**Background**

Canteens and restaurants need to keep cooked food hot through a service. A maker of cooking lines wants an electric bain-marie for this: a floor-standing unit with heated water under the food pans and a closed cupboard below. It stands in a row between other units of the line. The maker is a sheet-metal and welding shop. At 600 units a year, a special tool must save much hand welding or be shared with other units.

**Goals**

- Hold two GN 1/1 pans (EN 631, 530 x 325 mm), 65 to 150 mm deep, up to 23 kg each when full.
- Hold the water at any setting from 40 to 80 °C. Heat the deepest fill from 15 to 80 °C within 50 minutes.
- Fill from a tap on the unit within 8 minutes. A tap left open must not flood the kitchen, and well water must not return to the mains.
- Drain from the front without tools or a hand in hot water.
- If heated dry, switch off until reset by hand.
- Allow heaters and sensors to be changed without cutting welds.

**Constraints**

- Plan 800 x 900 mm, worktop 850 mm high. Controls may project 30 mm in front.
- Continue the line's rear grille strip: the last 64 mm of depth, top 69 mm above the worktop.
- Supply: 230 V single phase, 25 A; water up to 6 bar from a G1/2 hose. Waste: G3/4 male below the cupboard.
- Cupboard load 25 kg, spread out. Its doors open 90° between like units, reach at most 400 mm into the aisle and need at most 35 N at mid-handle.
- Levelling ±10 mm. At least 100 mm clear below for mopping, waste connection aside.
- Empty mass at most 90 kg.
- Electrical safety to EN 60335-2-50. Splash-proof (IPX4); hose-proof (IPX5) is wanted.

---

**What the pans and the water ask for**

Two pans of 23 kg and a shallow fill of 14 l make 60 kg, or about 600 N, on the well. Deep water goes with shallow, lighter pans. The other cases are 25 kg in the cupboard, 6 bar in the supply, and a well heated dry.

**1. One well for both pans**

Two separate wells would fit the width, but they double the drawing, drains and overflows. One well of 630 x 510 mm takes the pans side by side. Together they measure 650 x 530, so their rims overlap the opening by 10 mm all round. The worktop opening is 654 x 534, which leaves 2 mm of play on each side. Two GN 1/1 pans need no bar between them.

The well is 180 mm deep. A 150 mm pan hangs 30 mm above the floor, 8 mm clear of a perforated false bottom. A ring on the overflow marks 45 mm of water for it. Pans 65 mm deep need water up to 120 mm, which is 38 l.

**2. A drawn well**

A folded box has four corner seams of 180 mm, or 430 m a year to weld and dress, with corners that are hard to clean. A well drawn in two steps from 1.2 mm 304 has none. Its 40 mm corner radius is over a fifth of the depth, as the draw needs.

**3. Heat through the floor**

- An immersed element scales up and is in the way of cleaning.
- A bare tubular element under the floor touches it only along a line.
- Two bought plates of 260 x 370 mm, each with its element brazed on, spread the heat. They lie in heat paste on weld studs. The flux is 4,400 W / 0.192 m² = 23 kW/m², which costs about 2 K across the steel.

Heating 38 l by 65 K in 50 minutes takes 3.4 kW without losses; the supply allows 5.7 kW. At 4.4 kW the sum is 39 minutes, and the current is 19.1 A. The thermostat switches only 16 A, so it works a 40 A contactor. A second bulb, on the edges of both plates, trips a hand-reset cut-out at 230 °C.

The plates come out downward through a 550 x 430 hatch in the base plate. Its cover carries a tray with 70 mm of mineral wool.

**4. Water in, water out**

A standpipe in the drain hole could serve as both plug and overflow, but the cook would reach into hot water to empty the well. So there are two outlets: a 20 mm ball valve with its lever behind the doors, and a pull-out standpipe beside it. They join below the valve, in one G3/4 waste pipe.

A regulator holds the filling to 6 l/min, so 38 l take 6.3 minutes. That flow stands 10 mm high over the standpipe's 19 mm mouth if it works as a weir, and 18 mm if it works as an orifice. A full air gap to EN 1717 needs 20 mm more, so the nozzle's outlet must lie at least 18 + 20 = 38 mm above the mouth. A round head of 22 mm would then touch the pans' rims, which lie 60 mm above the mouth. The head is therefore cut flat, 5.5 mm below its axis. The outlet in this flat lies 39 mm above the mouth, which leaves 39 - 18 = 21 mm of air, and the head's top stays 4.5 mm below the rims. A 2 mm collar at the wall stays round for the weld; it hangs 5.5 mm lower, but has no opening. The 18 mm must still be measured with shallow pans in, as they crowd the standpipe, and at the regulator's highest flow, as 3% over 6 l/min already uses up the spare millimetre. If the water stands more than 19 mm high, the standpipe must be shortened.

The check valve follows the tap. At the inlet, it would shut cold water between itself and the closed tap, with no room to expand as the pipes warm.

**5. A folded cabinet under a welded top**

The cabinet is a spot-welded box of 1.2 mm 304. In 2 mm sheet, its 1.85 m² would weigh 12 kg more and take the estimated 81 kg past the limit. It ends 60 mm short of the unit's rear, which leaves room for hose and cable.

The well hangs in the 1.5 mm worktop, which is welded to the side panels; these stand over the cabinet walls. Two 2.5 mm channels under the floor lead the load to the legs. If the unit rocks on two legs, each takes about 815 N at 89 mm from the wall: 72.5 N·m / 1,500 mm³ = 48 MPa.

**6. Two doors that open beside a neighbour**

A single door would reach about 700 mm into the aisle; each of two reaches 307 mm. The pivots lie 11 mm from face and edge, and 13 mm from the unit's side. A square corner would swing at 15.6 mm and hit the neighbour. Rounded to 8 mm, it swings at 12.2 mm.

The handle is a hood over a pressed recess, with 35 mm for the fingers. A 3 kg magnet at 172 mm from the pivot gives 29.4 N x 172 / 187 = 27 N at mid-handle.

**7. Controls that face the cook**

The fascia leans back 29°, so the dial is read from above. Drips from the worktop's nose land at control height. A gasket therefore seals the dial, and the lamp is a sealed one. The sunk worktop field, 15 mm deep, holds most spills back.

**How the pieces are made**

- Panels, rails, fascia, trays: laser and press brake; inner bend radius one thickness, corner reliefs.
- Worktop: field and nose pressed, then the opening cut.
- Doors: notched blank, recess pressed, edges folded, corner seams welded and dressed. Like the handles, knobs, legs and grilles, they can serve the whole line, which shares their tools.
- Grilles: sand-cast iron, enamelled; draft and even sections.
- Handles, knob: moulded PA6-GF30; even walls, cored bosses.
- Stubs, standpipe, nozzle, tap body: turned from tube or bar; the nozzle's head is then milled flat below.
- Cross handle: investment-cast brass.
- Feet: die-cast zinc with rubber soles.

**Bought parts**

Heating plates, thermostats, contactor, fuses, lamp, terminals, gland, tap headwork, ball valve, check valve, hose, waste fittings, bushes, catches, clinch nuts and screws.

**Order of assembly**

1. Weld the cabinet; fit legs, feet and catches.
2. Equip the base plate and lay it on the cabinet.
3. Weld stubs, nozzle and studs to the well, then the well, nose rail, upstand and sides to the worktop. Fit the plumbing.
4. Screw the top to the cabinet.
5. Fit plates and bulbs through the hatch, wire them and close it.
6. Fit collar and drain valve. Push tee and hose straight up and tighten the valve's union nut; add the waste pipe.
7. Fit and wire the controls; close fascia and back.
8. Hang the doors; put in false bottom, standpipe and grilles.
9. Test for leaks, earth, insulation, power and cut-out.

**Check against the brief**

| Target | Verdict |
|---|---|
| Plan, worktop height | Met: 800 x 900, 850 mm |
| Controls within 30 mm | Met: 20 mm, with a tap arm pointing down |
| Grille strip | Met: 64 mm deep, 69 mm high |
| Two GN 1/1 pans, 65 to 150 deep | To be tested: opening and depth fit, but nozzle and standpipe, both 22 mm wide, stand between the pans |
| 600 N on the well | To be tested; estimate 120 MPa beside the well, against 230 |
| 25 kg in the cupboard | Stress met, about 46 MPa as a plate between the channels, against 230; sag to be tested |
| 40 to 80 °C | Range met: 30 to 90 °C thermostat; how closely it holds the water to be tested |
| Heating in 50 min | To be tested; 39 min without losses |
| Filling in 8 min | Met: 6.3 min at the regulated flow |
| Tap left open, backflow | Both to be tested with shallow pans in and the regulator at its upper limit; by sum the overflow takes 6 l/min with the water still 21 mm below the nozzle's outlet, and a full air gap needs 20 |
| 6 bar, G1/2 | Thread met; joints to be tested |
| Draining, G3/4 waste | Met: quarter-turn lever |
| Dry heating | Cut-out fitted; to be tested |
| Changing heaters and sensors | Met: hatch, nuts and clips |
| 230 V, 25 A | Met: 19.1 A |
| Doors | Reach and pull met: 307 mm, 27 N. 90° met by sum while the neighbours' doors are shut, but with only 0.8 mm to the next unit; to be tested in a row. Two adjoining doors cannot both stand at 90°, as their handles meet; if they must, the handles have to be made flush |
| Levelling | Met: 13.5 mm down, 16 mm up |
| 100 mm clear below | Met: 111 mm with the feet screwed in |
| 90 kg | To be weighed; estimate 81 kg |
| EN 60335-2-50, IPX4 | To be tested, earth path included |
| IPX5 | Missed: air openings in the base plate and a 3 mm gap at the back. Both need baffles that stop a jet, then a test. Their shape and free area have to be worked out together, as the wiring may run warmer |
| 600 a year | Tools chosen for it; not costed |

Weak spots; I accept all but the tap shroud and the door liner, which must change before release:

- Smaller pans need a support bar, which is not included.
- The well floor is flat for the heating plates, so a film of water is left to wipe out.
- The leg nuts need a long tube spanner.
- The tap shroud is smooth and gives a spanner no hold; it needs two flats.
- The door liner has no play in the door's height; it needs the 0.6 mm that it has in the width.
- A further check valve in the kitchen's pipe would need its own relief.

The baffles are not in the model that follows. They do not hold up its release, since you want a hose-proof unit but do not require it. The overflow's test does, as the air gap depends on it, and so do the changes to the tap shroud and the door liner, which the model also lacks. Is it enough for you that a door opens to 90° only while the next unit's adjoining door is shut?

design.py (build123d, millimetres) builds the pieces and their assembly, and ends with product, the parts list, where each made piece names the folder of its shop programs. Part 1 of 3:

FILE: design.py
"""Electric bain-marie for two GN 1/1 pans, on a two-door cabinet."""
from itertools import pairwise
from math import atan, cos, degrees, radians, tan

from build123d import *


WIDTH, DEPTH, HEIGHT = 800, 900, 850
T, TOP_T, DOOR_T, PAD_T, PLATE_T = 1.2, 1.5, 1, 3, 5  # sheet of cabinet and well, top module, doors; welded pads; plate
RELIEF = 2.5  # a corner notch reaches this many thicknesses into the sheet
M4_CLEAR, M5_CLEAR, M6_CLEAR, M10_CLEAR, M12_CLEAR = 4.5, 5.5, 6.6, 10.2, 13
CLINCH_HOLE = {3: 4.2, 4: 5.4, 5: 6.4}  # by thread size
ST_CLEAR, ST_PILOT = 4.8, 3.5  # for 4.2 tapping screws in glass-filled polyamide
G38, G12, G34, G1 = (16.662, 1.337), (20.955, 1.814), (26.441, 1.814), (33.249, 2.309)  # ISO 228 threads: diameter, pitch

# Top module; its outline is (y, z) from the front and its underside
TOP_H = 290
BACK_GAP = 3  # warm air leaves here, downward between the back panel and the upstand's lip
BASE, INNER_W, BACK_Y = HEIGHT - TOP_H, WIDTH - 2 * TOP_T, DEPTH - TOP_T - BACK_GAP - T
CROWN, NOSE, NOTCH, TIP, CHIN = Vector(50, TOP_H), Vector(32, 243), Vector(71, 214), Vector(0, 85), Vector(71, 0)
BEVEL, UNDERCUT, SLOPE = (CROWN - NOSE).normalized(), (NOSE - NOTCH).normalized(), (NOTCH - TIP).normalized()
FLANGE, LAP = 30, 24
UPSTAND_Y, UPSTAND_H = 836, 27
FIELD_W, FIELD_L, FIELD_Y, FIELD_DEEP, FIELD_R = 770, 730, 458, 15, 25
NOSE_SCREW_X, NOSE_SCREW_UP = 350, 13
CHIN_SCREWS = [(x, 90) for x in (-280, 280)]
BACK_SCREWS = [(x, z) for x in (-384, 384) for z in (40, 260)]
GRILLE_L, GRILLE_W, GRILLE_BARS, GRILLE_BAR, GRILLE_RIB, GRILLE_RIB_H = 397, 60, (30, 34, 39), 9, 7, 27
GRILLE_Y, GRILLE_PITCH, GRILLE_LIFT = (UPSTAND_Y + DEPTH) / 2, (GRILLE_W - GRILLE_BAR) / 2, 3
RIB_PITCH = GRILLE_L / 2 - GRILLE_BAR
PEG_X, PEG_D, LUG_X, LUG_W, LUG_L = 120, 7, RIB_PITCH - GRILLE_RIB / 2 - 1.5, 12, 16

# Well: the opening takes two EN 631 GN 1/1 pans; places are from its middle
WELL_W, WELL_L, WELL_R, WELL_Y, RIM_R = 630, 510, 40, 470, 6
WELL_DEEP, FLOOR_R, RIM_W, LEDGE, LEDGE_R = 180, 30, 26, 12, 25
RIM_Z = HEIGHT - FIELD_DEEP - TOP_T
UNDER_WELL = RIM_Z - WELL_DEEP - T
FALSE_W, FALSE_L, FALSE_H, FALSE_HOLE, FALSE_PITCH, FALSE_NOTCH = 560, 444, 22, 20, 70, 60

# Drain and overflow; the overflow stands between the pans, and joins the waste below the valve
OVERFLOW, OVERFLOW_D, OVERFLOW_WALL, OVERFLOW_IN, WATER_DEEP, FILL_MARK = (0, -200), 22, 1.5, 25, 120, 45
STUB_D, STUB_SOCKET, SEAL_CORD, SEAL_DOWN, SEAL_GROOVE, SEAL_W = 30, OVERFLOW_D + 0.3, 2.5, 12, 26, 3.4
HOSE_BORE, HOSE_WALL, HOSE_L, BEAD_D, BEAD_L, SPIGOT_L = 25, 4, 105, 26.5, 6, 28
TEE_ARM, ELBOW_OFF, ELBOW_AXIS, THREAD_IN, VALVE_L = 32, 2.2, 16.8, 12, 62  # 3/4 pipe fittings
UNION_SEAL_D, UNION_SEAL_BORE, UNION_SEAL_T, TAIL_L, UNION_LIP, UNION_AF, UNION_H = 30, 21, 2, 26, 3, 37, 17  # the valve's G1 union
DRAIN = (OVERFLOW[0] - TEE_ARM - ELBOW_OFF - ELBOW_AXIS, OVERFLOW[1])
DRAIN_D, DRAIN_BORE, DRAIN_L, DRAIN_THREAD, WASTE_L, WASTE_HOLE = 27, 20, 125, 18, 305, 35
DRAIN_AT, OVERFLOW_AT = ((x, y + WELL_Y) for x, y in (DRAIN, OVERFLOW))
COLLAR_SCREWS = [(DRAIN_AT[0] - 28, DRAIN_AT[1]), (OVERFLOW_AT[0] + 28, OVERFLOW_AT[1])]

# Heating; places are from the middle of the two plates
ELEMENT_D, ELEMENT_PITCH, ELEMENT_LEGS, ELEMENT_L, ELEMENT_TAIL, ELEMENT_DROP, ELEMENT_UNDER = 8.5, 40, 6, 320, 55, 30, 6.5
SPREADER_W, SPREADER_L, SPREADER_T, SPREADER_HOLE, HEATER_Y = 260, 370, 3, 9, WELL_Y + 37
ELEMENT_X = SPREADER_W / 2 + 0.5
STUD_L, STUDS = 20, [(x * ELEMENT_PITCH, y) for x in (-2, 2) for y in (-130, 0, 130)]  # for each plate, between its legs
BULB_D, BULB_L, SADDLE_W, SADDLE_EAR = 6.5, 95, 25, 13
FLOOR_BULB = (110, OVERFLOW[1] - SADDLE_EAR)  # the thermostat's, from the well's middle: under the wet floor, in front of the plates
TRAY_W, TRAY_L, TRAY_H, WOOL_T = 540, 375, 60, 70
HATCH_W, HATCH_L, HATCH_Y, HATCH_LAP = 550, 430, HEATER_Y + 20, 18  # the elements are changed through it
HATCH_SCREWS = [(s * (HATCH_W + HATCH_LAP) / 2, HATCH_Y + y) for s in (-1, 1) for y in (-160, 160)]

# Cabinet and legs
CAB_FRONT, CAB_BACK, CAB_H, CAB_FLANGE = 107, 840, 425, 40
CAB_L, CAB_Y, CAB_TOP = CAB_BACK - CAB_FRONT, (CAB_BACK + CAB_FRONT) / 2, BASE - T
CAB_LOW = CAB_TOP - CAB_H
FLOOR_Z, FLOOR_LIP, RAIL_L, RAIL_H, RAIL_LIP = CAB_LOW + 30, 20, 750, 40, 20
CHANNEL_T, CHANNEL_W, CHANNEL_H, CHANNEL_LIP = 2.5, 72, 20, 16
LEG_TOP = FLOOR_Z - T - CHANNEL_H
LEG_X, LEG_YS, LEG_D, LEG_WALL, LEG_L = 310, (CAB_Y - 308, CAB_Y + 308), 62, 2, 102
LEGS = [(x, y) for y in LEG_YS for x in (-LEG_X, LEG_X)]
FOOT_D, FOOT_AF, FOOT_FLATS_H, SOLE_T = 57.5, 58, 22, 2
FOOT_H, FOOT_WALL, FOOT_BOSS, FOOT_THREAD, FOOT_TRAVEL, LEG_THREAD = 73, 2.5, 18, 24, (-41, 13.5), (12, 1.75)  # a foot levels from -16 up, and comes off at -41

# Doors; heights are from a door's lower edge
DOOR_W, DOOR_H, DOOR_D, DOOR_X, DOOR_Y, DOOR_R, HINGE_EDGE_R = 396, 413, 34, 200, 67, 3, 8
RECESS_LOW, RECESS_HALF, RECESS_LEAN, RECESS_DEEP, RECESS_WALL, RECESS_R = 76, 63, 11.5, 16, 19, 24  # to its corners' centres
RECESS_TOP = 306
RIDGE, RIDGE_HALF, HANDLE_R, HANDLE_H, HANDLE_RIM = 338, 120, 35, 22, 1.5
WAVE = [(0, 287), (78, 306), (150, 289)]  # the handle's lower edge, from the middle outward
HANDLE_WALL, HANDLE_SCREWS = 2.5, [(x, RIDGE + 2) for x in (-100, 100)]
RIVET_XS, RIVET_BACK, RIVET_D = (-150, 0, 150), 18, 3.2
PIVOT_X, PIVOT_Y, PIN_D, PIN_L, COLLAR_D, COLLAR_H, BUSH_D, BUSH_T = 387, 78, 8, 10, 15, 1.5, 10, 1  # as near the face as the edge, so that a door swings within the module's width
HINGE_W, HINGE_HOLES, PIN_PLAY, DOOR_SWING = 20, (15, 60), 0.04, 226  # holes from the cabinet's front and back
DOOR_Z = CAB_LOW + COLLAR_H + BUSH_T
MODULE_SCREWS = [(x, y) for x in (-PIVOT_X, PIVOT_X) for d in HINGE_HOLES for y in (CAB_FRONT + d, CAB_BACK - d)]
CATCH_X, RAIL_Z = 215, CAB_TOP - T - RAIL_H / 2  # a 3 kg catch here gives 27 N at the handle
CATCH_SCREWS = [(x, 6.9) for x in (-12, 12)]  # from the catch's poles

# Controls; heights are from the fascia's face
CONTROLS_UP, TAP_X, LAMP_X, KNOB_X = 78, -330, 201, 303
DIAL_D, DIAL_RIM, DIAL_H, DIAL_WELL, WALL = 104, 5, 10, 68, 2.5
DIAL_HOLE = 10  # for the spindle
TICKS = [90, 45, *range(0, -181, -30)]  # off, on, then 30 to 90 C at the end stop
RING_D, RING_TOP_D, RING_Z, RING_H = 68, 54, 11, 9
HUB_D, HUB_TOP, GRIP_L, GRIP_W, GRIP_TOP = 50, 23, 42, 21, 45
SHAFT_D, SHAFT_FLAT, SHAFT_TOP, SHAFT_GRIP, STAT_SPAN = 6, 4.6, 23 - TOP_T, 11, 28  # standard thermostat shaft and M4 holes
BOSS_D, SLIT_W, SLIT_L, CLIP_BORE, CLIP_W, CLIP_T, GASKET_D, GASKET_T = 9.5, 2.4, 16, 9.2, 7, 0.8, 42, 1
TAP_D, TAP_BACK, TAP_NOSE, TAP_THREAD, TAP_OUTLET, TAP_BORE, TAP_SEAT, TAP_PORT = 36, -30, 6, (22, 1), -8.5, 15.3, 9, 8
GALLERY_D, GALLERY_W, OUTLET_SOCKET, KEY_X, KEY_D, KEY_L, KEY_DEEP = 20, 8.4, 7, -13.2, 3, 10, 8.6
HEADWORK_DOWN, HEADWORK_UP, HEADWORK_THREAD, SPLINE_D, SPLINE_L, SPLINE_TEETH = 19, 29, 8, 8, 11.5, 20  # G3/8 headwork
SHROUD_FOOT, SHROUD_D, SHROUD_H, SHROUD_HOLE = 30, 26, 22, 13
CROSS_Z, CROSS_HUB, CROSS_H, ARM_Z, ARM_L, ARM_D = TAP_NOSE + HEADWORK_UP - SPLINE_L, 17, 26, 19, 33, 7.5

# Water supply and wiring
PIPE_D, TUBE_WALL, PIPE_R, SOCKET_D, SOCKET_L, PIPE_Z = 10, 1, 25, 10.1, 10, 615
NOZZLE_X, NOZZLE_DOWN, NOZZLE_L, NOZZLE_HEAD, NOZZLE_THREAD, OLIVE_D, OLIVE_CONE = 0, 15.5, 20, 22, (16, 1.5), 12.4, 60
SPOUT_L, SPOUT_END, SPOUT_D, SPOUT_FLAT, SPOUT_COLLAR = 14, 3, 7, 5.5, 2  # the flat is measured from the nozzle's axis
INLET, INLET_AF, INLET_HEAD, INLET_L = (TAP_X, 862), 24, 12, 25
CHECK_AF, CHECK_BODY, CHECK_L, NUT_THREAD = 22, 30, 54, 9  # check valve and its compression nuts
TAP_BEND, CHECK_ALONG, NOZZLE_BEND = 60, 110, 75  # from the tap to a bend, from there to the check valve; from the well to the last bend
GLAND, CORD_D, STRIP, STRIP_PITCH, STRIP_UP = (-60, 862), 11, (190, 800), 10, 10
EARTH, WELL_EARTH_X, BOND = (280, 815), 220, (300, 862)
RING_LUG_T, RING_LUG_L, BARREL_D, BARREL_L = 0.8, 15, 4, 4.8  # ring terminal for one 2.5 mm2 wire
STRIP_SCREWS = [(STRIP[0], STRIP[1] + s * STRIP_PITCH / 2) for s in (-1, 1)]
LIMITER, DIN, DIN_L, DIN_W, DIN_H, DIN_UNIT = (240, 170), (130, 160), 120, 35, 7.5, 18  # EN 60715 top-hat rail
DIN_SCREWS = [(DIN[0] + s * (DIN_L / 2 - 10), DIN[1]) for s in (-1, 1)]
LOOM_X, LOOM_YS, LOOM_Z, CLIP_EAR = 320, (700, 500, 300), 7.3, 13
CABLE_CLIPS = [Pos(STRIP[0] - 100, STRIP[1]) * Rot(0, 0, 90), *(Pos(LOOM_X, y) for y in LOOM_YS)]
CLIP_SCREWS = [p * Pos(CLIP_EAR, 0) for p in CABLE_CLIPS]

UP, DOWN = (Align.CENTER, Align.CENTER, Align.MIN), (Align.CENTER, Align.CENTER, Align.MAX)
MODULE, WELL, HEATER = Pos(0, 0, BASE), Pos(0, WELL_Y, UNDER_WELL), Pos(0, HEATER_Y, UNDER_WELL)
FLIP, FACING = Rot(180, 0, 0), Rot(90, 0, 0)


def on_outline(point, along):
    """A place on the top module's outline: y runs along it, z points out."""
    return Plane((0, point.X, point.Y), x_dir=(1, 0, 0), z_dir=(0, -along.Y, along.X)).location


PANEL, SOFFIT = on_outline(TIP + SLOPE * CONTROLS_UP, SLOPE), on_outline(NOTCH + UNDERCUT * NOSE_SCREW_UP, UNDERCUT)
NOSE_SCREWS = [SOFFIT * Pos(x, 0) for x in (-NOSE_SCREW_X, NOSE_SCREW_X)]
TAP, LAMP, KNOB = (MODULE * PANEL * Pos(x, 0) for x in (TAP_X, LAMP_X, KNOB_X))
NOZZLE = Pos(NOZZLE_X, WELL_Y - WELL_L / 2, RIM_Z - NOZZLE_DOWN) * FACING


def at(place, x=0, y=0, z=0):
    return (place * Pos(x, y, z)).position


OUT = at(TAP, z=1) - at(TAP)
SUPPLY_RUN = [at(TAP, z=TAP_BACK + SOCKET_L), at(TAP, z=(PIPE_Z - at(TAP).Z) / OUT.Z), Vector(*INLET, PIPE_Z), Vector(*INLET, BASE + INLET_HEAD - SOCKET_L)]
RISE_FROM, RISE_TO = at(TAP, TAP_BEND, 0, TAP_OUTLET), at(NOZZLE, z=NOZZLE_BEND)
RISE = (RISE_TO - RISE_FROM).normalized()
CHECK = Plane(RISE_FROM + RISE * CHECK_ALONG, z_dir=RISE).location
TAP_RUN = [at(TAP, TAP_D / 2 - OUTLET_SOCKET, 0, TAP_OUTLET), RISE_FROM, at(CHECK, z=SOCKET_L - CHECK_L / 2)]
DELIVERY_RUN = [at(CHECK, z=CHECK_L / 2 - SOCKET_L), RISE_TO, at(NOZZLE, z=NOZZLE_L - SOCKET_L)]


def inset(points, t):
    """The corners of a line that runs t to the left of the given one."""
    n = [(b - a).normalized().rotate(Axis.Z, 90) for a, b in pairwise(points)]
    return [p + (a + b) * (t / (1 + a.dot(b))) for p, a, b in zip(points, n[:1] + n, n + n[-1:])]


def folded(corners, t, length, plane=Plane.YZ):
    """Sheet to the left of a line of corners, bent at an inner radius of t."""
    line = [Vector(p) for p in corners]
    other = inset(line, t)
    radii = [2 * t if (b - a).cross(c - b).Z > 0 else t for a, b, c in zip(line, line[1:], line[2:])]
    with BuildPart() as sheet:
        with BuildSketch(plane):
            with BuildLine():
                FilletPolyline(line, radius=radii)
                FilletPolyline(other, radius=[3 * t - r for r in radii])
                Line(line[0], other[0])
                Line(line[-1], other[-1])
            make_face()
        extrude(amount=length / 2, both=True)
    return sheet.part


def pan(w, l, h, t, short=0):
    """A sheet on z = 0 with four edges folded up; the two that run along x may end short."""
    with BuildPart() as sheet:
        for across, length, turn in ((l, w - 2 * short, 0), (w, l, 90)):
            add(folded([(-across / 2, h), (-across / 2, 0), (across / 2, 0), (across / 2, h)], t, length - 2 * RELIEF * t), rotation=(0, 0, turn))
    return sheet.part


def turned(outline):
    """A round piece from its (radius, z) outline."""
    with BuildPart() as piece:
        with BuildSketch(Plane.XZ):
            Polygon(*outline, align=None)
        revolve(axis=Axis.Z)
    return piece.part


def level(builder, z):
    """The edges that lie flat at this height."""
    return builder.edges().filter_by(Plane.XY).filter_by_position(Axis.Z, z - 0.01, z + 0.01)


# Cabinet

def make_cabinet_side():
    """Fits either side; x runs upward. The upright flanges end short of the hinge plate."""
    with BuildPart() as side:
        add(pan(CAB_H, CAB_L, CAB_FLANGE, T, short=4.5))
        for end in (-1, 1):
            with BuildSketch(Plane.YZ.offset(end * CAB_H / 2)):
                with Locations([(s * (CAB_L / 2 - y), WIDTH / 2 - PIVOT_X) for y in HINGE_HOLES for s in (-1, 1)]):
                    Circle(M6_CLEAR / 2)
            extrude(amount=-end * T, mode=Mode.SUBTRACT)
    return side.part


def make_cabinet_floor():
    with BuildPart() as floor:
        add(pan(WIDTH - 2 * T, CAB_L - 3 * T, FLOOR_LIP, T))
        with Locations((DRAIN_AT[0], CAB_Y - T / 2 - DRAIN_AT[1])):  # for the waste pipe
            Hole(WASTE_HOLE / 2)
    return floor.part


def make_cabinet_back():
    with BuildPart() as back:
        add(folded([(0, FLOOR_Z - FLOOR_LIP - CAB_TOP + T), (0, 0), (-RAIL_LIP, 0)], T, WIDTH - 2 * RELIEF * T))
        with Locations([(x, T - HINGE_HOLES[0]) for x in (-PIVOT_X, PIVOT_X)]):
            Hole(M6_CLEAR / 2)
    return back.part


def make_front_rail():
    return folded([(RAIL_LIP, RAIL_H / 2), (0, RAIL_H / 2), (0, -RAIL_H / 2), (RAIL_LIP, -RAIL_H / 2)], T, RAIL_L)


def make_catch_pad():
    """Welded under the front rail and tapped M3; y = 0 is the back of the shut door."""
    with BuildPart() as pad:
        with BuildSketch():
            with Locations((0, 13)):
                RectangleRounded(50, 22, 3)
            with Locations(CATCH_SCREWS):
                Circle(1.5, mode=Mode.SUBTRACT)
        extrude(amount=PAD_T)
    return pad.part


def make_leg_channel():
    half = [(CHANNEL_W / 2, 0), (CHANNEL_W / 2, CHANNEL_H - CHANNEL_T), (CHANNEL_W / 2 + CHANNEL_LIP, CHANNEL_H - CHANNEL_T)]
    with BuildPart() as channel:
        add(folded([(-y, z) for y, z in half[::-1]] + half, CHANNEL_T, WIDTH - 8))
        with Locations((-LEG_X, 0), (LEG_X, 0)):
            Hole(M12_CLEAR / 2)
    return channel.part


def tube(d, wall, length):
    with BuildPart() as piece:
        Cylinder(d / 2, length, align=UP)
        Hole(d / 2 - wall)
    return piece.part


def make_leg_tube():
    return tube(LEG_D, LEG_WALL, LEG_L)


def make_leg_cap():
    with BuildPart() as cap:
        Cylinder(LEG_D / 2, PLATE_T, align=DOWN)
        Hole(M12_CLEAR / 2)
    return cap.part


def foot_casting():
    with BuildPart() as foot:
        with BuildSketch():
            RegularPolygon(FOOT_AF / 2, 8, major_radius=False, rotation=22.5)
        extrude(amount=FOOT_H, taper=0.6)
        r = FOOT_D / 2
        add(turned([(0, 0), (r + 2.6, 0), (r + 2.4, FOOT_FLATS_H / 2), (r - 0.2, FOOT_FLATS_H), (r - 0.8, FOOT_H), (0, FOOT_H)]), mode=Mode.INTERSECT)
        fillet(level(foot, FOOT_H), 3)
        with BuildSketch(Plane.XZ):  # cored from below, round the boss
            roof, room = FOOT_H - 3.5, FOOT_D / 2 - FOOT_WALL
            Polygon((0, 0), (room + 0.5, 0), (room - 1, roof), (FOOT_BOSS / 2 + 0.5, roof), (FOOT_BOSS / 2, FOOT_H - FOOT_THREAD), (0, FOOT_H - FOOT_THREAD), align=None)
            fillet(vertices().group_by(Axis.Y)[-1], 2)
        revolve(axis=Axis.Z, mode=Mode.SUBTRACT)
    return foot.part


def make_foot():
    """Screws on the leg's M12 bolt and slides in the tube."""
    with BuildPart() as foot:
        add(foot_casting())
        Hole(LEG_THREAD[0] / 2)
    return foot.part


def make_sole():
    """Keeps the foot from slipping."""
    with BuildPart() as sole:
        with BuildSketch():
            RegularPolygon(FOOT_AF / 2 - 0.5, 8, major_radius=False, rotation=22.5)
        extrude(amount=-SOLE_T)
        r = FOOT_D / 2 - FOOT_WALL + 0.8  # a collar, 0.3 tight in the foot
        add(turned([(r - 3, 0), (r, 0), (r - 0.1, 7), (r - 1, 8), (r - 2.8, 8)]))
    return sole.part


# Doors

def make_hinge_plate():
    holes = [(0, CAB_FRONT + y - PIVOT_Y) for y in HINGE_HOLES]
    with BuildPart() as plate:
        with BuildSketch():
            SlotCenterPoint((0, holes[-1][1] / 2), holes[-1], HINGE_W)
            Circle(PIN_D / 2 + 0.05, mode=Mode.SUBTRACT)
            with Locations(holes):
                Circle(M5_CLEAR / 2, mode=Mode.SUBTRACT)
        extrude(amount=-PLATE_T)
    return plate.part


def make_hinge_pad():
    """Welded in the cabinet's lower corner, it leads a door's weight into the wall."""
    with BuildPart() as pad:
        with BuildSketch():
            with Locations((0, sum(HINGE_HOLES) / 2)):
                RectangleRounded(HINGE_W + 1, sum(HINGE_HOLES) - 8, 2)
            with Locations([(0, y) for y in HINGE_HOLES]):
                Circle(CLINCH_HOLE[5] / 2, mode=Mode.SUBTRACT)
        extrude(amount=PAD_T)
    return pad.part


def make_hinge_pin():
    with BuildPart() as pin:
        Cylinder((PIN_D - PIN_PLAY) / 2, COLLAR_H + PIN_L, align=UP)
        chamfer(level(pin, COLLAR_H + PIN_L), 0.5)
        Cylinder(COLLAR_D / 2, COLLAR_H, align=UP)
        Cylinder(PIN_D / 2, PLATE_T, align=DOWN)
    return pin.part

def door_form(under, hand):
    """All that lies behind the door's face, or behind a surface so far under it."""
    slope = atan(RECESS_WALL / RECESS_DEEP)
    half = RECESS_HALF + (RECESS_TOP - RECESS_LOW) * tan(radians(RECESS_LEAN))
    with BuildPart() as recess:
        with BuildSketch(Plane.XY.offset(under)):
            Polygon((-RECESS_HALF, RECESS_LOW), (RECESS_HALF, RECESS_LOW), (half, RECESS_TOP), (-half, RECESS_TOP), align=None)
            offset(amount=RECESS_R + under * (1 / cos(slope) - tan(slope)))
        extrude(amount=RECESS_DEEP, taper=degrees(slope))
        fillet(level(recess, RECESS_DEEP + under), 4 + under)
    with BuildPart() as form:
        with Locations((0, DOOR_H / 2, -under)):
            Box(DOOR_W - 2 * under, DOOR_H - 2 * under, DOOR_D - under, align=DOWN)
        fillet(form.faces().sort_by(Axis.Z)[-1].edges().sort_by(Axis.X)[-1 if hand > 0 else 0], HINGE_EDGE_R - under)
        free_edge = form.faces().sort_by(Axis.X)[0 if hand > 0 else -1].edges()
        ends = [e for f in form.faces().filter_by(Plane.XZ) for e in f.edges()]
        fillet(ShapeList({*free_edge, *ends}) - level(form, -DOOR_D), DOOR_R - under)
        add(recess.part, rotation=(0, 180, 0), mode=Mode.SUBTRACT)
        fillet(form.faces().sort_by(Axis.Z)[-1].inner_wires()[0].edges(), 5 - under)
    return form.part


def door_holes(hand):
    """Rivet and pivot holes in a door's upper and lower edges: x, z, diameter."""
    return [(x, -RIVET_BACK, RIVET_D + 0.1) for x in RIVET_XS] + [(hand * (PIVOT_X - DOOR_X), DOOR_Y - PIVOT_Y, BUSH_D)]


def door_blank(hand):
    """Notched at the corners, so that the edges fold down without being drawn."""
    with BuildPart() as blank:
        with BuildSketch(Pos(0, DOOR_H / 2)):
            w, h, edge = DOOR_W - 2 * DOOR_T, DOOR_H - 2 * DOOR_T, DOOR_D + 8
            Rectangle(w + 2 * edge, h)
            Rectangle(w, h + 2 * edge)
            for side, r in ((hand, HINGE_EDGE_R), (-hand, DOOR_R)):  # reliefs
                with Locations([(side * w / 2, y) for y in (-h / 2, h / 2)]):
                    SlotOverall(2 * r, 2 * DOOR_T, mode=Mode.SUBTRACT)
        extrude(amount=-DOOR_T)
    return blank.part


def door_skin(hand):
    # Drawn with its four corner seams TIG welded and dressed
    with BuildPart() as skin:
        add(door_form(0, hand))
        add(door_form(DOOR_T, hand), mode=Mode.SUBTRACT)
        with Locations(HANDLE_SCREWS):
            Hole(ST_CLEAR / 2)
        for x, z, d in door_holes(hand):
            with Locations([Pos(x, y, z) * FACING for y in (0, DOOR_H)]):
                Hole(d / 2, 2 * DOOR_T)
    return skin.part


def make_left_door():
    return door_skin(-1)


def make_right_door():
    return door_skin(1)


def make_door_liner():
    """Ferritic, so that the magnet holds it; turned end for end in the left door."""
    with BuildPart() as liner:
        add(pan(DOOR_W - 2 * DOOR_T - 0.6, DOOR_H - 2 * DOOR_T, LAP, DOOR_T))
        for x, z, d in door_holes(1):
            with Locations(Pos(x, 0, z + DOOR_D) * FACING):
                Hole(d / 2 + 0.15)
    return liner.part


def handle_form(under):
    """The handle's hood as a solid, or the room so far under its face."""
    slope, low = atan((HANDLE_R - 3) / (HANDLE_H - HANDLE_RIM)), WAVE[0][1] - 20
    half = RIDGE_HALF - (RIDGE - low) * tan(radians(RECESS_LEAN))
    with BuildPart() as form:
        with BuildSketch(Plane.XY.offset(HANDLE_RIM)) as foot:
            Polygon((-half, low - RIDGE), (half, low - RIDGE), (RIDGE_HALF, 0), (-RIDGE_HALF, 0), align=None)
            offset(amount=HANDLE_R - under / cos(slope))
        extrude(amount=HANDLE_H - HANDLE_RIM - under, taper=degrees(slope))
        extrude(foot.sketch, -HANDLE_RIM)
        fillet(level(form, HANDLE_H - under), 4 - under)
    return form.part


def make_handle():
    with BuildPart() as handle:
        add(handle_form(0))
        add(handle_form(HANDLE_WALL), mode=Mode.SUBTRACT)
        with BuildSketch(Plane.XY.shift_origin((0, -RIDGE, 0))):  # open below the wavy lip
            with BuildLine():
                wave = Spline([(-x, y) for x, y in WAVE[:0:-1]] + WAVE)
                Polyline(wave @ 1, (DOOR_W / 2, 0), (-DOOR_W / 2, 0), wave @ 0)
            make_face()
        extrude(amount=HANDLE_H, mode=Mode.SUBTRACT)
        with Locations([(x, y - RIDGE) for x, y in HANDLE_SCREWS]):  # screw bosses
            Cone(4.2, 4.4, HANDLE_H - HANDLE_WALL + 0.1, align=UP)
            Cone(ST_PILOT / 2 + 0.1, ST_PILOT / 2 - 0.1, HANDLE_H - HANDLE_WALL - 1, align=UP, mode=Mode.SUBTRACT)
    return handle.part


# Top module

def make_base_plate():
    with BuildPart() as plate:
        with BuildSketch():
            with Locations((0, CHIN.X + 5)):
                RectangleRounded(WIDTH - 4, BACK_Y - CHIN.X - 7, 3, align=(Align.CENTER, Align.MIN))
            for places, d in ((MODULE_SCREWS, M6_CLEAR), (CHIN_SCREWS, M5_CLEAR), ([GLAND], 20.3), ([INLET], 21.5), ([LIMITER], M10_CLEAR),
                              (STRIP_SCREWS, CLINCH_HOLE[3]), (DIN_SCREWS + COLLAR_SCREWS + HATCH_SCREWS, CLINCH_HOLE[4]), (CLIP_SCREWS, CLINCH_HOLE[5]),
                              ([DRAIN_AT], DRAIN_D + 4), ([OVERFLOW_AT], STUB_D + 4)):
                with Locations(places):
                    Circle(d / 2, mode=Mode.SUBTRACT)
            with Locations((0, HATCH_Y)):
                RectangleRounded(HATCH_W, HATCH_L, 6, mode=Mode.SUBTRACT)
            with Locations((INLET[0] + 130, INLET[1])), GridLocations(60, 11, 3, 3):  # air comes in here, far from the terminals
                Rectangle(50, 5, mode=Mode.SUBTRACT)
        extrude(amount=-T)
    return plate.part


def make_right_side():
    notch, top = RELIEF * TOP_T, TOP_H + UPSTAND_H
    rear = BACK_Y - notch
    with BuildPart() as side:
        with BuildSketch(Plane.YZ):
            Polygon(CROWN, NOSE, NOTCH, TIP, CHIN, (CAB_FRONT - 2, 0), (CAB_FRONT - 2, notch), (rear, notch), (rear, top), (UPSTAND_Y, top), (UPSTAND_Y, TOP_H), align=None)
        extrude(amount=-TOP_T)
        add(folded([(-FLANGE, 0), (0, 0), (0, FLANGE)], TOP_T, rear - CAB_FRONT, Plane.XZ.offset(-(rear + CAB_FRONT) / 2)))
        add(folded([(0, BACK_Y - FLANGE), (0, BACK_Y), (-FLANGE, BACK_Y)], TOP_T, top - 2 * notch, Plane.XY.offset(top / 2)))
        with Locations([(x - WIDTH / 2, y) for x, y in MODULE_SCREWS if x > 0]):
            Hole(CLINCH_HOLE[5] / 2)
        with Locations([Pos(x - WIDTH / 2, BACK_Y, z) * FACING for x, z in BACK_SCREWS if x > 0]):
            Hole(CLINCH_HOLE[4] / 2)
    return side.part


def make_left_side():
    return mirror(make_right_side(), Plane.YZ)


def make_back_panel():
    with BuildPart() as panel:
        add(folded([(-12, -2 * T), (T, -2 * T), (T, TOP_H + UPSTAND_H - 5)], T, INNER_W - 3))
        with Locations([Pos(x, 0, z) * FACING for x, z in BACK_SCREWS]):
            Hole(M5_CLEAR / 2)
    return panel.part


def worktop_form(under):
    """All that lies below the worktop's face, or below a surface so far under it."""
    rear, crown, nose = (p - Vector(0, TOP_H) for p in inset([Vector(UPSTAND_Y, TOP_H), CROWN, NOSE + BEVEL], under))
    hem = nose + Vector(BEVEL.Y, -BEVEL.X) * (10 - under)
    with BuildPart() as form:
        with BuildSketch(Plane.YZ):
            Polygon(rear, crown, nose, hem, (UPSTAND_Y, hem.Y), align=None)
            fillet(vertices().sort_by_distance(crown)[0], 4.5 - under)
        extrude(amount=INNER_W / 2, both=True)
        with BuildSketch(Plane((0, FIELD_Y, -under))):
            RectangleRounded(FIELD_W + 2 * under, FIELD_L + 2 * under, FIELD_R + under)
        extrude(amount=-FIELD_DEEP, mode=Mode.SUBTRACT)
        fillet(level(form, -FIELD_DEEP - under), 6 + under)
        fillet(form.faces().sort_by(Axis.Z)[-1].inner_wires()[0].edges(), 7.5 - under)
    return form.part


def make_worktop():
    with BuildPart() as top:
        add(worktop_form(0))
        add(worktop_form(TOP_T), mode=Mode.SUBTRACT)
        with BuildSketch(Plane((0, WELL_Y, 0))):
            RectangleRounded(WELL_W + 2 * LEDGE, WELL_L + 2 * LEDGE, LEDGE_R)
        extrude(amount=-2 * FIELD_DEEP, mode=Mode.SUBTRACT)
    return top.part


def make_nose_rail():
    # The worktop's undercut return is a strip of its own
    with BuildPart() as rail:
        add(folded(inset([BEVEL * LAP, Vector(), NOTCH - NOSE], TOP_T), TOP_T, INNER_W))
        with Locations((0, -NOSE.X, -NOSE.Y)), Locations(NOSE_SCREWS):
            Hole(CLINCH_HOLE[4] / 2, 3 * TOP_T)
    return rail.part


def make_upstand():
    # Closed under the grilles, since there is no flue: spills stay out of the wiring
    half = (DEPTH - UPSTAND_Y) / 2
    return folded([(half, -16), (half, 0), (-half, 0), (-half, -UPSTAND_H - 8)], TOP_T, INNER_W)


def make_grille_lug():
    """Spot welded on the upstand, at each end of a grille's front slot."""
    return folded([(0, LUG_L), (0, 0), (LUG_L, 0)], TOP_T, LUG_W, Plane.XZ)


def make_grille():
    """Three bars that step up to the rear, on cross ribs; four low pegs let water run out under it."""
    with BuildPart() as grille:
        for i, h in enumerate(GRILLE_BARS):
            with BuildSketch(Pos(0, (i - 1) * GRILLE_PITCH)):
                RectangleRounded(GRILLE_L, GRILLE_BAR, 2)
            extrude(amount=h, taper=1.5)
        with BuildSketch():
            with GridLocations(RIB_PITCH, 0, 3, 1):
                Rectangle(GRILLE_RIB, 2 * GRILLE_PITCH)
        extrude(amount=GRILLE_RIB_H, taper=1.5)
        fillet(grille.edges(Select.NEW).filter_by(lambda e: e.length > GRILLE_RIB_H), 2.5)
        with GridLocations(2 * PEG_X, 2 * GRILLE_PITCH, 2, 2):
            Cone(PEG_D / 2 - 0.5, PEG_D / 2, GRILLE_LIFT, align=DOWN)
    return grille.part


def make_fascia():
    with BuildPart() as fascia:
        add(folded([NOTCH + UNDERCUT * LAP, NOTCH, TIP, CHIN, CHIN + Vector(FLANGE, 0)], TOP_T, INNER_W - 1))
        for x, d in ((TAP_X, TAP_THREAD[0] + 0.5), (LAMP_X, M10_CLEAR), (KNOB_X, 10), (KNOB_X - STAT_SPAN / 2, M4_CLEAR), (KNOB_X + STAT_SPAN / 2, M4_CLEAR)):
            with Locations(PANEL * Pos(x, 0)):
                Hole(d / 2, 2 * TOP_T)
        with BuildSketch(PANEL * Pos(TAP_X + KEY_X / 2, 0)):  # notch for the pin that keeps the tap from turning
            SlotCenterToCenter(-KEY_X, KEY_D + 0.3)
        extrude(amount=-TOP_T, mode=Mode.SUBTRACT)
        with Locations(NOSE_SCREWS):
            Hole(M5_CLEAR / 2, 2 * TOP_T)
        with Locations(CHIN_SCREWS):
            Hole(CLINCH_HOLE[4] / 2, 2 * TOP_T)
    return fascia.part


# Well and heating

def well_form(under):
    """The room in and above the well, out to its wet face or to a surface so far under it."""
    with BuildPart() as form:
        with BuildSketch(Plane.XY.offset(10)):
            RectangleRounded(WELL_W + 2 * RIM_W, WELL_L + 2 * RIM_W, WELL_R + LEDGE)
        extrude(amount=-10 - under)
        with BuildSketch():
            RectangleRounded(WELL_W + 2 * under, WELL_L + 2 * under, WELL_R + under)
        extrude(amount=-WELL_DEEP - under)
        fillet(level(form, -WELL_DEEP - under), FLOOR_R + under)
        fillet(form.faces().filter_by(Plane.XY).sort_by(Axis.Z)[1].inner_wires()[0].edges(), RIM_R - under)
    return form.part


def make_well():
    with BuildPart() as well:
        add(well_form(T))
        add(well_form(0), mode=Mode.SUBTRACT)
        for place, d in ((DRAIN, DRAIN_BORE), (OVERFLOW, STUB_SOCKET)):
            with Locations(place):
                Hole(d / 2)
        with Locations(Pos(NOZZLE_X, -WELL_L / 2, -NOZZLE_DOWN) * FACING):
            Hole(NOZZLE_THREAD[0] / 2 + 0.1, 2 * T)
    return well.part


def make_false_bottom():
    with BuildPart() as bottom:
        add(pan(FALSE_W, FALSE_L, FALSE_H, T), rotation=(180, 0, 0))
        with GridLocations(FALSE_PITCH, FALSE_PITCH, 7, 5):
            Hole(FALSE_HOLE / 2)
        with BuildSketch(Pos(OVERFLOW[0], -FALSE_L / 2)):  # a notch through the flange clears the overflow
            RectangleRounded(FALSE_NOTCH, FALSE_L + 2 * OVERFLOW[1] + FALSE_NOTCH, 15)
        extrude(amount=-FALSE_H, mode=Mode.SUBTRACT)
    return bottom.part


def pipe_end():
    """Outline of a G3/4 end."""
    r = G34[0] / 2
    return [(DRAIN_BORE / 2, 0), (r - 1.5, 0), (r, -1.5), (r, -DRAIN_THREAD - 4), (DRAIN_D / 2, -DRAIN_THREAD - 5)]


def make_drain_stub():
    return turned([*pipe_end(), (DRAIN_D / 2, -DRAIN_L), (DRAIN_BORE / 2, -DRAIN_L)])


def make_waste_pipe():
    """Leads drain and overflow through the cabinet's floor, to a G3/4 end for the kitchen's waste."""
    return turned(pipe_end() + [(r, -WASTE_L - z) for r, z in pipe_end()[::-1]])


def make_drain_collar():
    """Set round the stubs under the base plate, it keeps the force on the lever off the well's floor."""
    with BuildPart() as collar:
        with BuildSketch():
            with Locations((DRAIN_AT[0] / 2, DRAIN_AT[1])):
                RectangleRounded(COLLAR_SCREWS[1][0] - COLLAR_SCREWS[0][0] + 20, 44, 6)
            for places, d in (([DRAIN_AT], DRAIN_D + 0.3), ([OVERFLOW_AT], STUB_D + 2), (COLLAR_SCREWS, M5_CLEAR)):
                with Locations(places):
                    Circle(d / 2, mode=Mode.SUBTRACT)
        extrude(amount=-TOP_T)
    return collar.part


def make_overflow_stub():
    """Welded under the well: a socket with an O-ring for the overflow above, a beaded spigot for the hose below."""
    with BuildPart() as stub:
        spigot = [(HOSE_BORE / 2 - 1, 0), (BEAD_D / 2, BEAD_L - 2), (BEAD_D / 2, BEAD_L), (HOSE_BORE / 2, BEAD_L), (HOSE_BORE / 2, SPIGOT_L), (STUB_D / 2, SPIGOT_L)]
        add(turned([(0, 0), *spigot, (STUB_D / 2, DRAIN_L), (0, DRAIN_L)]))
        with Locations((0, 0, DRAIN_L)):
            CounterBoreHole(DRAIN_BORE / 2, STUB_SOCKET / 2, OVERFLOW_IN)
        with Locations((0, 0, DRAIN_L - SEAL_DOWN)):
            Cylinder(SEAL_GROOVE / 2, SEAL_W, mode=Mode.SUBTRACT)
    return stub.part


def make_overflow():
    """Pulls out for cleaning. It lets the water reach pans 65 deep; for pans 150 deep the well is filled to the ring."""
    with BuildPart() as standpipe:
        add(tube(OVERFLOW_D, OVERFLOW_WALL, OVERFLOW_IN + T + WATER_DEEP))
        chamfer(level(standpipe, 0).sort_by(SortBy.RADIUS)[-1], 0.7)
        with Locations((0, 0, OVERFLOW_IN + T + FILL_MARK - 1)):
            add(tube(OVERFLOW_D + 2, 1.3, 2), mode=Mode.SUBTRACT)
    return standpipe.part


def make_element_tray():
    """Holds the wool under the elements, and stiffens the cover."""
    return pan(TRAY_W, TRAY_L, TRAY_H, DOOR_T)


def make_insulation_cover():
    """Shuts the hatch; it comes down into the cabinet with tray and wool."""
    with BuildPart() as cover:
        with BuildSketch():
            with Locations((0, HATCH_Y)):
                RectangleRounded(HATCH_W + 2 * HATCH_LAP, HATCH_L + 2 * HATCH_LAP, 6)
            with Locations(HATCH_SCREWS):
                Circle(M5_CLEAR / 2, mode=Mode.SUBTRACT)
        extrude(amount=-DOOR_T)
    return cover.part


# Water supply

def make_nozzle():
    """Welded into the well's front wall, between the pans, its outlet downward; a compression nut draws the pipe's olive into its cone."""
    with BuildPart() as nozzle:
        Cylinder(NOZZLE_THREAD[0] / 2, NOZZLE_L, align=UP)
        chamfer(level(nozzle, NOZZLE_L), 1)
        Cylinder(NOZZLE_HEAD / 2, SPOUT_L, align=DOWN)
        with Locations((0, -SPOUT_FLAT, -SPOUT_COLLAR)):  # flat below, for a full air gap; a round collar stays for the weld
            Box(NOZZLE_HEAD, NOZZLE_HEAD, SPOUT_L, align=(Align.CENTER, Align.MAX, Align.MAX), mode=Mode.SUBTRACT)
        with Locations((0, 0, NOZZLE_L)):
            CounterBoreHole(TAP_PORT / 2, SOCKET_D / 2, SOCKET_L, NOZZLE_L + SPOUT_L - SPOUT_END)
            CounterSinkHole(TAP_PORT / 2, OLIVE_D / 2, SOCKET_L, OLIVE_CONE)
        with Locations((0, 0, -SPOUT_L / 2)):
            Cylinder(SPOUT_D / 2, NOZZLE_HEAD, rotation=(90, 0, 0), align=UP, mode=Mode.SUBTRACT)
    return nozzle.part


def make_water_inlet():
    """G1/2 male with a flat end, for the mains hose."""
    with BuildPart() as inlet:
        with BuildSketch():
            RegularPolygon(INLET_AF / 2, 6, major_radius=False)
        extrude(amount=-INLET_HEAD)
        Cylinder(G12[0] / 2, INLET_L, align=UP)
        chamfer(level(inlet, INLET_L), 1.5)
        with Locations(Pos(0, 0, -INLET_HEAD) * FLIP):
            CounterBoreHole(TAP_PORT / 2, SOCKET_D / 2, SOCKET_L)
    return inlet.part


def make_tap_body():
    """Tapped G3/8 for the headwork; water comes in under its seal and leaves by a gallery round its cage."""
    with BuildPart() as body:
        r = TAP_THREAD[0] / 2
        add(turned([(0, TAP_NOSE), (r - 0.7, TAP_NOSE), (r, TAP_NOSE - 0.7), (r, -TOP_T), (TAP_D / 2, -TOP_T), (TAP_D / 2, TAP_BACK), (0, TAP_BACK)]))
        with Locations((0, 0, TAP_NOSE)):
            CounterBoreHole(TAP_BORE / 2, G38[0] / 2, HEADWORK_THREAD + 2, HEADWORK_DOWN)
        with Locations(Pos(0, 0, TAP_BACK) * FLIP):
            CounterBoreHole(TAP_SEAT / 2, SOCKET_D / 2, SOCKET_L)
        with Locations(Pos(TAP_D / 2, 0, TAP_OUTLET) * Rot(0, 90, 0)):
            CounterBoreHole(TAP_PORT / 2, SOCKET_D / 2, OUTLET_SOCKET, TAP_D / 2)
        with Locations((0, 0, TAP_OUTLET)):
            Cylinder(GALLERY_D / 2, GALLERY_W, mode=Mode.SUBTRACT)
        with Locations((KEY_X, 0, -TOP_T)):
            Hole(KEY_D / 2, KEY_DEEP)
    return body.part


def make_tap_shroud():
    """The nut that clamps the tap in the fascia and hides the headwork."""
    d, pitch = TAP_THREAD
    with BuildPart() as shroud:
        add(turned([(0, SHROUD_H), (SHROUD_D / 2 - 3, SHROUD_H), (SHROUD_D / 2, SHROUD_H - 3), (SHROUD_D / 2, 6), (SHROUD_FOOT / 2, 4), (SHROUD_FOOT / 2, 0), (0, 0)]))
        with Locations(FLIP):
            CounterBoreHole((d - pitch) / 2, d / 2, TAP_NOSE + 3, SHROUD_H - 5)
        Hole(SHROUD_HOLE / 2)
    return shroud.part


def spline(play=0):
    """Outline of the standard tap spline, 8 mm with 20 teeth."""
    return [Vector(SPLINE_D / 2 + play - 0.5 * (i % 2), 0).rotate(Axis.Z, 180 * i / SPLINE_TEETH) for i in range(2 * SPLINE_TEETH)]

def cross_casting():
    with BuildPart() as cross:
        Cylinder(CROSS_HUB / 2, CROSS_H, align=UP)
        fillet(level(cross, CROSS_H), 1.5)
        with Locations((0, 0, ARM_Z)), PolarLocations(0, 4):
            add(turned([(0, 5), (ARM_D / 2, 5), (ARM_D / 2, ARM_L - 5), (5.5, ARM_L - 3), (5.5, ARM_L - 1), (4, ARM_L), (0, ARM_L)]), rotation=(0, 90, 0))
        fillet(cross.edges(Select.NEW), 1)
    return cross.part

def make_cross_handle():
    with BuildPart() as cross:
        add(cross_casting())
        r = SPLINE_D / 2 - 0.5
        add(turned([(0, 0), (r, 0), (r, SPLINE_L + 3), (0, SPLINE_L + 3 + 0.6 * r)]), mode=Mode.SUBTRACT)
        Hole(M5_CLEAR / 2)
        with BuildSketch():
            Polygon(*spline(0.04), align=None)
        extrude(amount=SPLINE_L, mode=Mode.SUBTRACT)
    return cross.part


def pipe(run):
    with BuildPart() as piece:
        with BuildLine():
            FilletPolyline([p - run[0] for p in run], radius=PIPE_R)
        with BuildSketch(Plane((0, 0, 0), z_dir=run[1] - run[0])):
            Circle(PIPE_D / 2)
            Circle(PIPE_D / 2 - TUBE_WALL, mode=Mode.SUBTRACT)
        sweep()
    return piece.part


def make_supply_pipe():
    return pipe(SUPPLY_RUN)


def make_tap_pipe():
    return pipe(TAP_RUN)


def make_delivery_pipe():
    return pipe(DELIVERY_RUN)


# Knob

def make_dial():
    r, well = DIAL_D / 2, DIAL_WELL / 2
    fall = degrees(atan((DIAL_H - DIAL_RIM) / (r - well - 2.5)))
    with BuildPart() as dial:
        seat, room = 0.8 * GASKET_T, GASKET_D / 2 + 2.5
        add(turned([(DIAL_HOLE / 2, seat), (room, seat), (room + 0.5, 0), (well + 1.5, 0), (well + WALL, DIAL_H - WALL), (r - WALL - 0.3, DIAL_RIM - 1.8), (r - WALL, 0), (r, 0),
                    (r - 0.5, DIAL_RIM), (well + 2, DIAL_H), (well, DIAL_H), (well - 1, WALL), (DIAL_HOLE / 2, WALL)]))
        fillet(level(dial, DIAL_RIM), 2)
        with GridLocations(STAT_SPAN, 0, 2, 1):
            Hole(M4_CLEAR / 2)
        for angle in TICKS:
            with BuildSketch(Rot(0, 0, angle) * Pos((r + well + 1.5) / 2, 0, (DIAL_H + DIAL_RIM) / 2 + 0.1) * Rot(0, fall, 0)):
                Rectangle(8, 2.4)
            extrude(amount=-0.7, taper=25, mode=Mode.SUBTRACT)
    return dial.part


def make_dial_gasket():
    """Squeezed by a fifth under the dial; its holes grip the spindle and the screws."""
    with BuildPart() as gasket:
        Cylinder(GASKET_D / 2, GASKET_T, align=UP)
        Hole(SHAFT_D / 2 - 0.3)
        with GridLocations(STAT_SPAN, 0, 2, 1):
            Hole(1.9)
    return gasket.part


def lens(under):
    """The grip's pointed outline, drawn in by so much."""
    with BuildSketch() as outline:
        r = (GRIP_L**2 + GRIP_W**2) / (4 * GRIP_W) + 2
        for side, mode in ((1, Mode.ADD), (-1, Mode.INTERSECT)):
            with Locations((0, side * (r - GRIP_W / 2))):
                Circle(r - under, mode=mode)
        fillet(outline.vertices(), max(4 - under, 1.5))
    return outline.sketch


def knob_form(under):
    """The knob as a solid, or the room so far under its face."""
    with BuildPart() as form:
        with BuildSketch(Plane.XY.offset(RING_Z - WALL)):
            Circle(HUB_D / 2 - under)
        extrude(amount=HUB_TOP - RING_Z + WALL - under, taper=1)
        fillet(level(form, HUB_TOP - under), 3 - under)
        with BuildSketch(Plane.XY.offset(HUB_TOP - under)):
            add(lens(under))
        extrude(amount=GRIP_TOP - HUB_TOP, taper=1.5)
    return form.part


def shaft_section(play=0):
    with BuildSketch() as section:
        Circle(SHAFT_D / 2 + play)
        with Locations((0, SHAFT_FLAT + play)):
            Rectangle(SHAFT_D, SHAFT_D, mode=Mode.SUBTRACT)
    return section.sketch


def make_knob():
    mouth, roof = SHAFT_TOP - SHAFT_GRIP, GRIP_TOP - WALL
    with BuildPart() as knob:
        add(knob_form(0))
        with Locations((0, 0, RING_Z)):  # seat of the bright ring
            Cone(HUB_D / 2 + 5, HUB_D / 2 + 4.9, WALL, align=DOWN)
        add(knob_form(WALL), mode=Mode.SUBTRACT)
        with BuildSketch(Plane.XY.offset(GRIP_TOP)):  # locates the trim, and bears the index mark
            add(lens(4.7))
            with Locations((GRIP_L / 5, 0)):
                Rectangle(9, 1.5, mode=Mode.SUBTRACT)
        extrude(amount=1, taper=3)
        with Locations((0, 0, mouth)):
            Cone(BOSS_D / 2, BOSS_D / 2 + 0.3, roof - mouth, align=UP)
        with BuildSketch(Plane.XY.offset(mouth)):
            add(shaft_section(-0.02))
        extrude(amount=SHAFT_GRIP, mode=Mode.SUBTRACT)
        with BuildSketch(Plane.XY.offset(mouth)):  # lead-in
            add(shaft_section(0.5))
        extrude(amount=1, taper=30, mode=Mode.SUBTRACT)
        with BuildSketch(Plane.XY.offset(mouth)):  # the boss is slit into two jaws, which the clip shuts on the shaft
            Rectangle(BOSS_D + 2, SLIT_W)
        extrude(amount=SLIT_L, taper=0.55, mode=Mode.SUBTRACT)
        with BuildSketch(Plane.XY.offset(SHAFT_TOP)):
            add(shaft_section(-0.5))
        extrude(amount=roof - SHAFT_TOP, taper=0.55, mode=Mode.SUBTRACT)
    return knob.part


def make_knob_ring():
    return turned([(HUB_D / 2 + 0.1, RING_H), (RING_TOP_D / 2, RING_H), (RING_D / 2, 3), (RING_D / 2, 0), (HUB_D / 2 + 0.1, 0)])


def make_knob_trim():
    with BuildPart() as trim:
        with BuildSketch():
            add(lens(0.5))
            add(lens(4.5), mode=Mode.SUBTRACT)
        extrude(amount=TOP_T)
    return trim.part


# Bought parts

def make_screw(d, length, head, high):
    with BuildPart() as screw:
        Cylinder(head / 2, high, align=UP)
        fillet(level(screw, high), 0.6 * high)
        with Locations((0, 0, high)), PolarLocations(0, 2, angular_range=180):
            Box(0.5 * head, 0.2 * d, high, mode=Mode.SUBTRACT)
        Cylinder(d / 2, length, align=DOWN)
    return screw.part


def make_nut(d, flats, high):
    with BuildPart() as nut:
        with BuildSketch():
            RegularPolygon(flats / 2, 6, major_radius=False)
            Circle(d / 2, mode=Mode.SUBTRACT)
        extrude(amount=high)
    return nut.part


def make_leg_bolt():
    with BuildPart() as bolt:
        with BuildSketch():
            RegularPolygon(9, 6, major_radius=False)
        extrude(amount=7.5)
        Cylinder(LEG_THREAD[0] / 2, 110, align=DOWN)
    return bolt.part


def make_clinch_nut(d):
    body, high = {4: (7.9, 2), 5: (8.7, 2)}[d]
    return turned([(d / 2, high), (body / 2, high), (body / 2, 0), (CLINCH_HOLE[d] / 2, 0), (CLINCH_HOLE[d] / 2, -0.9), (d / 2, -0.9)])


def make_flange_nut():
    with BuildPart() as nut:
        add(make_nut(6, 10, 6))
        add(tube(14.2, 4.1, 1.1))
    return nut.part


def make_weld_stud(length):
    return turned([(0, 0), (3.75, 0), (3.75, 1), (3, 1), (3, length), (0, length)])


def make_rivet():
    r, grip = RIVET_D / 2, 2 * DOOR_T
    return turned([(0, 1.1), (r, 1.1), (2 * r, 0.4), (2 * r, 0), (r, 0), (r, -grip), (1.45 * r, -grip), (1.45 * r, -grip - 2), (r, -6), (0, -6)])


def make_bush():
    return turned([(PIN_D / 2, BUSH_T), (COLLAR_D / 2, BUSH_T), (COLLAR_D / 2, 0), (BUSH_D / 2, 0), (BUSH_D / 2, -6.5), (PIN_D / 2, -6.5)])


def make_magnetic_catch():
    with BuildPart() as catch:
        with Locations((0, CATCH_SCREWS[0][1])):
            Box(32, 12.2, 3, align=DOWN)
            Box(15, 12.2, 13, align=DOWN)
        with Locations((0, 1, -6.5)):  # poles
            Box(11, 2, 9)
        with BuildSketch():
            with Locations(CATCH_SCREWS):
                SlotOverall(6, 3.5, rotation=90)
        extrude(amount=-3, mode=Mode.SUBTRACT)
    return catch.part


def make_element():
    """Brazed to an aluminium plate, which carries its heat into the floor. The cold ends bend down, and keep the tabs clear of the well."""
    xs = [(i - (ELEMENT_LEGS - 1) / 2) * ELEMENT_PITCH for i in range(ELEMENT_LEGS)]
    y, tail = ELEMENT_L / 2, -ELEMENT_L / 2 - ELEMENT_TAIL
    with BuildPart() as element:
        with BuildLine() as path:
            for x in xs[1:-1]:
                Line((x, -y), (x, y))
            for x in (xs[0], xs[-1]):
                FilletPolyline((x, y, 0), (x, tail, 0), (x, tail, -ELEMENT_DROP), radius=ELEMENT_PITCH / 2)
            for i, (a, b) in enumerate(pairwise(xs)):
                end = (-1) ** i
                ThreePointArc((a, end * y), ((a + b) / 2, end * (y + ELEMENT_PITCH / 2)), (b, end * y))
        with BuildSketch(Plane((xs[0], tail, -ELEMENT_DROP))):
            Circle(ELEMENT_D / 2)
        sweep(path=path.wire())
        with Locations([(x, tail, -ELEMENT_DROP - 5) for x in (xs[0], xs[-1])]):  # 6.3 push-on tabs
            Box(6.3, 0.8, 14)
        with BuildSketch(Plane.XY.offset(ELEMENT_UNDER)):
            RectangleRounded(SPREADER_W, SPREADER_L, 5)
            with Locations(STUDS + [(s * (ELEMENT_X - SADDLE_EAR), 0) for s in (-1, 1)]):  # wide, so that the warm plate can grow
                Circle(SPREADER_HOLE / 2, mode=Mode.SUBTRACT)
        extrude(amount=-SPREADER_T)
    return element.part


def make_sensor_phial():
    with BuildPart() as phial:
        with Locations((0, 0, BULB_D / 2)):
            Cylinder(BULB_D / 2, BULB_L, rotation=(90, 0, 0))
    return phial.part


def make_bulb_clip():
    """Made for a 6 mm tube, and drawn as the bulb springs it open."""
    with BuildPart() as clip:
        r = BULB_D / 2
        with BuildSketch(Plane.XZ):
            for grow, mode in ((1, Mode.ADD), (0, Mode.SUBTRACT)):
                SlotOverall(2 * (BULB_D + grow), 2 * (r + grow), rotation=90, mode=mode)
            with Locations((-r, 0)):
                Rectangle(SADDLE_EAR + 4, 1, align=(Align.MAX, Align.MIN))
            with Locations((0, 0), (BULB_D * 3, 1)):
                Rectangle(BULB_D * 6, BULB_D * 2, align=(Align.CENTER, Align.MAX), mode=Mode.SUBTRACT)
        extrude(amount=SADDLE_W / 2, both=True)
        with Locations((-SADDLE_EAR, 0)):
            Hole(4)
    return clip.part


def make_insulation():
    with BuildPart() as wool:
        Box(TRAY_W - 4, TRAY_L - 4, WOOL_T, align=UP)
    return wool.part


def make_thermostat():
    with BuildPart() as body:
        Box(44, 36, 48, align=DOWN)
        fillet(body.edges().filter_by(Axis.Z), 3)
        Hole(SHAFT_D / 2 + 0.05, 10)
        with GridLocations(STAT_SPAN, 0, 2, 1):
            Hole(2, 6.5)
        with Locations((-10, -22, -40), (10, -22, -40)):
            Box(6.3, 10, 0.8)
    return body.part


def make_thermostat_spindle():
    with BuildPart() as spindle:
        with BuildSketch(Plane.XY.offset(SHAFT_TOP)):
            add(shaft_section())
        extrude(amount=-SHAFT_TOP)
        with Locations((0, 0, -TOP_T - 10)):
            Cylinder(SHAFT_D / 2, 21, align=UP)
    return spindle.part


def make_knob_clip():
    """A split spring ring, drawn free: the knob's boss opens it by 0.4."""
    with BuildPart() as clip:
        add(tube(CLIP_BORE + 2 * CLIP_T, CLIP_T, CLIP_W))
        Box(0.8, CLIP_BORE, CLIP_W, align=(Align.CENTER, Align.MIN, Align.MIN), mode=Mode.SUBTRACT)
    return clip.part

def make_din_rail():
    half = [(13.5, 0), (13.5, DIN_H - 1), (DIN_W / 2, DIN_H - 1)]
    with BuildPart() as rail:
        add(folded([(-y, z) for y, z in half[::-1]] + half, 1, DIN_L))
        with Locations([(x - DIN[0], 0) for x, _ in DIN_SCREWS]):
            Hole(2.6)
    return rail.part
